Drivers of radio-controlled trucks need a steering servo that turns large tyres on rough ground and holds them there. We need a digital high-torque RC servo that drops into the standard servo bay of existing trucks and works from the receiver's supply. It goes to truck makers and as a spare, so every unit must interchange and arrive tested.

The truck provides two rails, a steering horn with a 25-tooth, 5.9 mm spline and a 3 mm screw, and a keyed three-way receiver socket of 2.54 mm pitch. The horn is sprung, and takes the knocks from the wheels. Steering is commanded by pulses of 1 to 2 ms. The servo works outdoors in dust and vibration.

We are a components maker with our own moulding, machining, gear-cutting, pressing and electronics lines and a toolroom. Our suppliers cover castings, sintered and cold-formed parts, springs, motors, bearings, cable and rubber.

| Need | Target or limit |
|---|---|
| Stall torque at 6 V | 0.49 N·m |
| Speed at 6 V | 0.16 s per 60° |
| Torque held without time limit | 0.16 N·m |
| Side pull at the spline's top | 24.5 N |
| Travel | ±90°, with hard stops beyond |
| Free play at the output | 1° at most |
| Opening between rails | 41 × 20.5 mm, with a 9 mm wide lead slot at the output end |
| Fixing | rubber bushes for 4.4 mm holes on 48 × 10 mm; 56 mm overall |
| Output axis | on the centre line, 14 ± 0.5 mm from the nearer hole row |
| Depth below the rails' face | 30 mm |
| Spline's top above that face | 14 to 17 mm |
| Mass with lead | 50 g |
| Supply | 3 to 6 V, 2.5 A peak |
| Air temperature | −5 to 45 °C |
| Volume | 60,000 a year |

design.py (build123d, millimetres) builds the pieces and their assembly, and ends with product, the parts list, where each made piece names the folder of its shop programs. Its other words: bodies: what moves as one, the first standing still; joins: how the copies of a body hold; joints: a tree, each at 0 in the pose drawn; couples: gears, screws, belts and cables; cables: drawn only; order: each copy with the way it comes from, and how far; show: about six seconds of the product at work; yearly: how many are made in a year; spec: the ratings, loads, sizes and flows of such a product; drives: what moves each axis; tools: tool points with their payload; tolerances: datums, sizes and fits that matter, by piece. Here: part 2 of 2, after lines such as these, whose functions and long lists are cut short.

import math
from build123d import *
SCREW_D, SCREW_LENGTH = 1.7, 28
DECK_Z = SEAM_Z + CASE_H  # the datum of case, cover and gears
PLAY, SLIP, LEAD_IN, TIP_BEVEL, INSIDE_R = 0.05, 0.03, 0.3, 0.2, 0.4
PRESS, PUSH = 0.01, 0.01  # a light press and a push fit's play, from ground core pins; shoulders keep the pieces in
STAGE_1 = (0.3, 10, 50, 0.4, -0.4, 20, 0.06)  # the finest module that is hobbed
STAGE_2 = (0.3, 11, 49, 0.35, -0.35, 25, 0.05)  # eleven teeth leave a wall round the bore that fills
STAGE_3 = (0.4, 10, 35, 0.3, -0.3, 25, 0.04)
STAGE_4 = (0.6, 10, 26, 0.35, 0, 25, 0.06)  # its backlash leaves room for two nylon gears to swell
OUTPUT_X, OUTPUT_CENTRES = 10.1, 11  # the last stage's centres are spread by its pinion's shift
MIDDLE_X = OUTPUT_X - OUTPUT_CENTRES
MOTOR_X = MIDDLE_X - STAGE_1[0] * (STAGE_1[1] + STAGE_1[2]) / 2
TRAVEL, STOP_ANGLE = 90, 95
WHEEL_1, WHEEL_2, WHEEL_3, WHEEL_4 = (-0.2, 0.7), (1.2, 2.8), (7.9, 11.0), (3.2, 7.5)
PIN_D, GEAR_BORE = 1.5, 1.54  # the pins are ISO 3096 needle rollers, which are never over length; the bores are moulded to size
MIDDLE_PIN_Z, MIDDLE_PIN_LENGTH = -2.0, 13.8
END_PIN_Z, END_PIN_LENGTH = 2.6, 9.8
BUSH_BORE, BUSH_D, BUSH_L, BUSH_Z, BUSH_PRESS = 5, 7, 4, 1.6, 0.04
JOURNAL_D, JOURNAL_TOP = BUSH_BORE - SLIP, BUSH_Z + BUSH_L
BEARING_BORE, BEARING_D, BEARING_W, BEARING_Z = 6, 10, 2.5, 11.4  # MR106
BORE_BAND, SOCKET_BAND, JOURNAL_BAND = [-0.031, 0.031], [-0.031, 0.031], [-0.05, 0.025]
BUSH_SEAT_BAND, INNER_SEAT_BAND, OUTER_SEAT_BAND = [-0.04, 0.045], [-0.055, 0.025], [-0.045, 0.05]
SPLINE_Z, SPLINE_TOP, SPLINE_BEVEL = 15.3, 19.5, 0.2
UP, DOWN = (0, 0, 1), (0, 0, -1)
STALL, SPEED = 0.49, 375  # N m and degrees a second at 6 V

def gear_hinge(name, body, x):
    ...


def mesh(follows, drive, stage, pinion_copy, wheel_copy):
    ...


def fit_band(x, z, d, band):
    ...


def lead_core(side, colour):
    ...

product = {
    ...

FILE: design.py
    "joins": [
        ["Motor pinion-1", "Motor rotor-1", "press"],
        ["Motor end cap-1", "Control board-1", "solder"],
        ["Potentiometer body-1", "Control board-1", "solder"],
        ["Thermal breaker-1", "Control board-1", "solder"],
        ["Motor can-1", "Middle case-1", "glue"],
        ["Potentiometer body-1", "Middle case-1", "snap"],
        ["Middle pin-1", "Middle case-1", "press"],
        ["End pin-1", "Gear cover-1", "press"],
        ["Output bush-1", "Output gear-1", "press"],
        ["Bearing inner ring-1", "Output gear-1", "press"],
        ["Potentiometer shaft-1", "Output gear-1", "press"],
        ["Label-1", "Gear cover-1", "glue"],
    ],
    "joints": [
        {**gear_hinge("output", "output", OUTPUT_X), "range": [-TRAVEL, TRAVEL]},
        gear_hinge("third gear", "third gear", MIDDLE_X),
        gear_hinge("second gear", "second gear", MOTOR_X),
        gear_hinge("first gear", "first gear", MIDDLE_X),
        gear_hinge("motor", "rotor", MOTOR_X),
    ],
    # As moulded, the output has 0.6 degrees of backlash in the teeth and 1.5 with the play of bores and bush; the nylon's swelling takes up 0.3
    "couples": [
        mesh("third gear", "output", STAGE_4, "Third gear-1", "Output gear-1"),
        mesh("second gear", "third gear", STAGE_3, "Second gear-1", "Third gear-1"),
        mesh("first gear", "second gear", STAGE_2, "First gear-1", "Second gear-1"),
        mesh("motor", "first gear", STAGE_1, "Motor pinion-1", "First gear-1"),
    ],
    # Stall: 3.8 mN m, less 3% in lead and bridge, x 203 x 0.9 at each of four stages; it is for seconds, and a third of it can be held for good
    "drives": [{"joint": "output", "by": ["Motor can-1", "Motor rotor-1"], "rated": 0.16, "peak": STALL, "speed": SPEED, "brake": False}],
    "tools": [{"on": "Output gear-1", "at": [OUTPUT_X, 0, DECK_Z + SPLINE_TOP], "payload_kg": 2.5}],  # the sideways pull at stall on a 20 mm horn, which is sold apart
    # Rail VCC: 3 to 6 V from the receiver, 1 A at stall, through the red core to J1.2; back through the brown core from J1.3.
    # Rail +2V8: regulator U2, 10 mA, for the controller U1 and the potentiometer.
    # Command: 1 to 2 ms pulses through the orange core to J1.1 and on to U1.
    # Motor: the H-bridge Q1 to Q4 (transistors of 4 A and more); its tags are soldered into the board at M1.
    # Position: the potentiometer, whose three legs are soldered into the board at J2; its wiper goes to U1's converter.
    # There is no brake and no stop button: the servo stops with its supply. There is no fuse: the vehicle's regulator limits the current,
    # and the thermal breaker F1 opens the bridge's supply at 85 C.
    # The controller's program (loop, dead time, stored neutral, easing off at a lasting stall) is left out
    "cables": [
        lead_core(-1, "#f2641e plastic"), lead_core(0, "#c8102e plastic"), lead_core(1, "#3a2418 plastic"),
    ],
    "order": [
        {"put": ["Middle case-1"]},
        {"put": ["Potentiometer body-1", "Potentiometer shaft-1"], "from": DOWN, "travel": 30},
        {"group": "motor", "steps": [
            {"put": ["Motor can-1", "Motor end cap-1", "Motor rotor-1"]},
            {"put": ["Motor pinion-1"], "from": UP, "travel": 5}]},
        {"put": ["@motor"], "from": DOWN, "travel": 25},
        {"put": ["Middle pin-1", "End pin-1"], "from": UP, "travel": 12},
        {"put": ["First gear-1"], "from": UP, "travel": 15},
        {"put": ["Second gear-1"], "from": UP, "travel": 14},
        {"group": "output shaft", "steps": [
            {"put": ["Output gear-1"]},
            {"put": ["Output bush-1"], "from": DOWN, "travel": 6}]},
        {"put": ["@output shaft"], "from": UP, "travel": 12},
        {"put": ["Third gear-1"], "from": UP, "travel": 20},
        # Teeth and pins are greased here; the grease isn't drawn
        {"put": ["Bearing inner ring-1", "Bearing outer ring-1"], "from": UP, "travel": 12},
        {"put": ["Gear cover-1"], "from": UP, "travel": 22},
        {"group": "board", "steps": [
            {"put": ["Control board-1"]},
            {"put": ["Thermal breaker-1"], "from": UP, "travel": 5}]},
        # The board, with the breaker and the lead on it, drops over the motor's tags and the potentiometer's legs, and is soldered from the open side
        {"put": ["@board"], "from": DOWN, "travel": 8},
        # The grommet, already on the lead, is pushed into its notch
        {"put": ["Grommet-1"], "from": DOWN, "travel": 8},
        {"put": ["Plug-1"], "from": UP, "travel": 5},
        {"put": ["Bottom lid-1"], "from": DOWN, "travel": 6},
        {"put": [f"Case screw-{k}" for k in range(1, 5)], "from": DOWN, "travel": SCREW_LENGTH + 2},
        {"put": ["Label-1"], "from": UP, "travel": 8},
    ],
    "show": [
        {"move": {"output": 45}, "seconds": 0.8},
        {"move": {"output": -45}, "seconds": 1.2},
        {"move": {"output": TRAVEL}, "seconds": 1.4},
        {"move": {"output": -TRAVEL}, "seconds": 1.8},
        {"move": {"output": 0}, "seconds": 1.0},
    ],
    "tolerances": {
        "Middle case": {"features": [
            fit_band(OUTPUT_X, BUSH_Z + BUSH_L / 2, JOURNAL_D, JOURNAL_BAND),
            fit_band(MIDDLE_X, MIDDLE_PIN_Z + LEAD_IN, PIN_D - PRESS, SOCKET_BAND),
            fit_band(MOTOR_X, END_PIN_Z + LEAD_IN, PIN_D + PUSH, SOCKET_BAND)]},
        "Gear cover": {"features": [
            fit_band(OUTPUT_X, BEARING_Z + BEARING_W / 2, BEARING_D + PUSH, OUTER_SEAT_BAND),
            fit_band(MIDDLE_X, MIDDLE_PIN_Z + MIDDLE_PIN_LENGTH - LEAD_IN, PIN_D + PUSH, SOCKET_BAND),
            fit_band(MOTOR_X, END_PIN_Z + END_PIN_LENGTH - LEAD_IN, PIN_D - PRESS, SOCKET_BAND)]},
        "First gear": {"features": [fit_band(0, WHEEL_1[1], GEAR_BORE, BORE_BAND)]},
        "Second gear": {"features": [fit_band(0, WHEEL_3[0], GEAR_BORE, BORE_BAND)]},
        "Third gear": {"features": [fit_band(0, WHEEL_3[0], GEAR_BORE, BORE_BAND)]},
        "Output gear": {"features": [
            fit_band(0, BUSH_Z + BUSH_L / 2, BUSH_D - BUSH_PRESS, BUSH_SEAT_BAND),
            fit_band(0, BEARING_Z + BEARING_W / 2, BEARING_BORE + PRESS, INNER_SEAT_BAND)]},
    },
    "spec": {
        "grams": 41,
        "volts": 6,
        "watts": 6,
        "loads": [{"joint": "output", "newton_metres": STALL},
                  {"on": "Output gear-1", "newtons": 24.5, "way": [0, 1, 0], "at": [OUTPUT_X, 0, DECK_Z + SPLINE_TOP]}],  # a link's pull at stall
    },
}
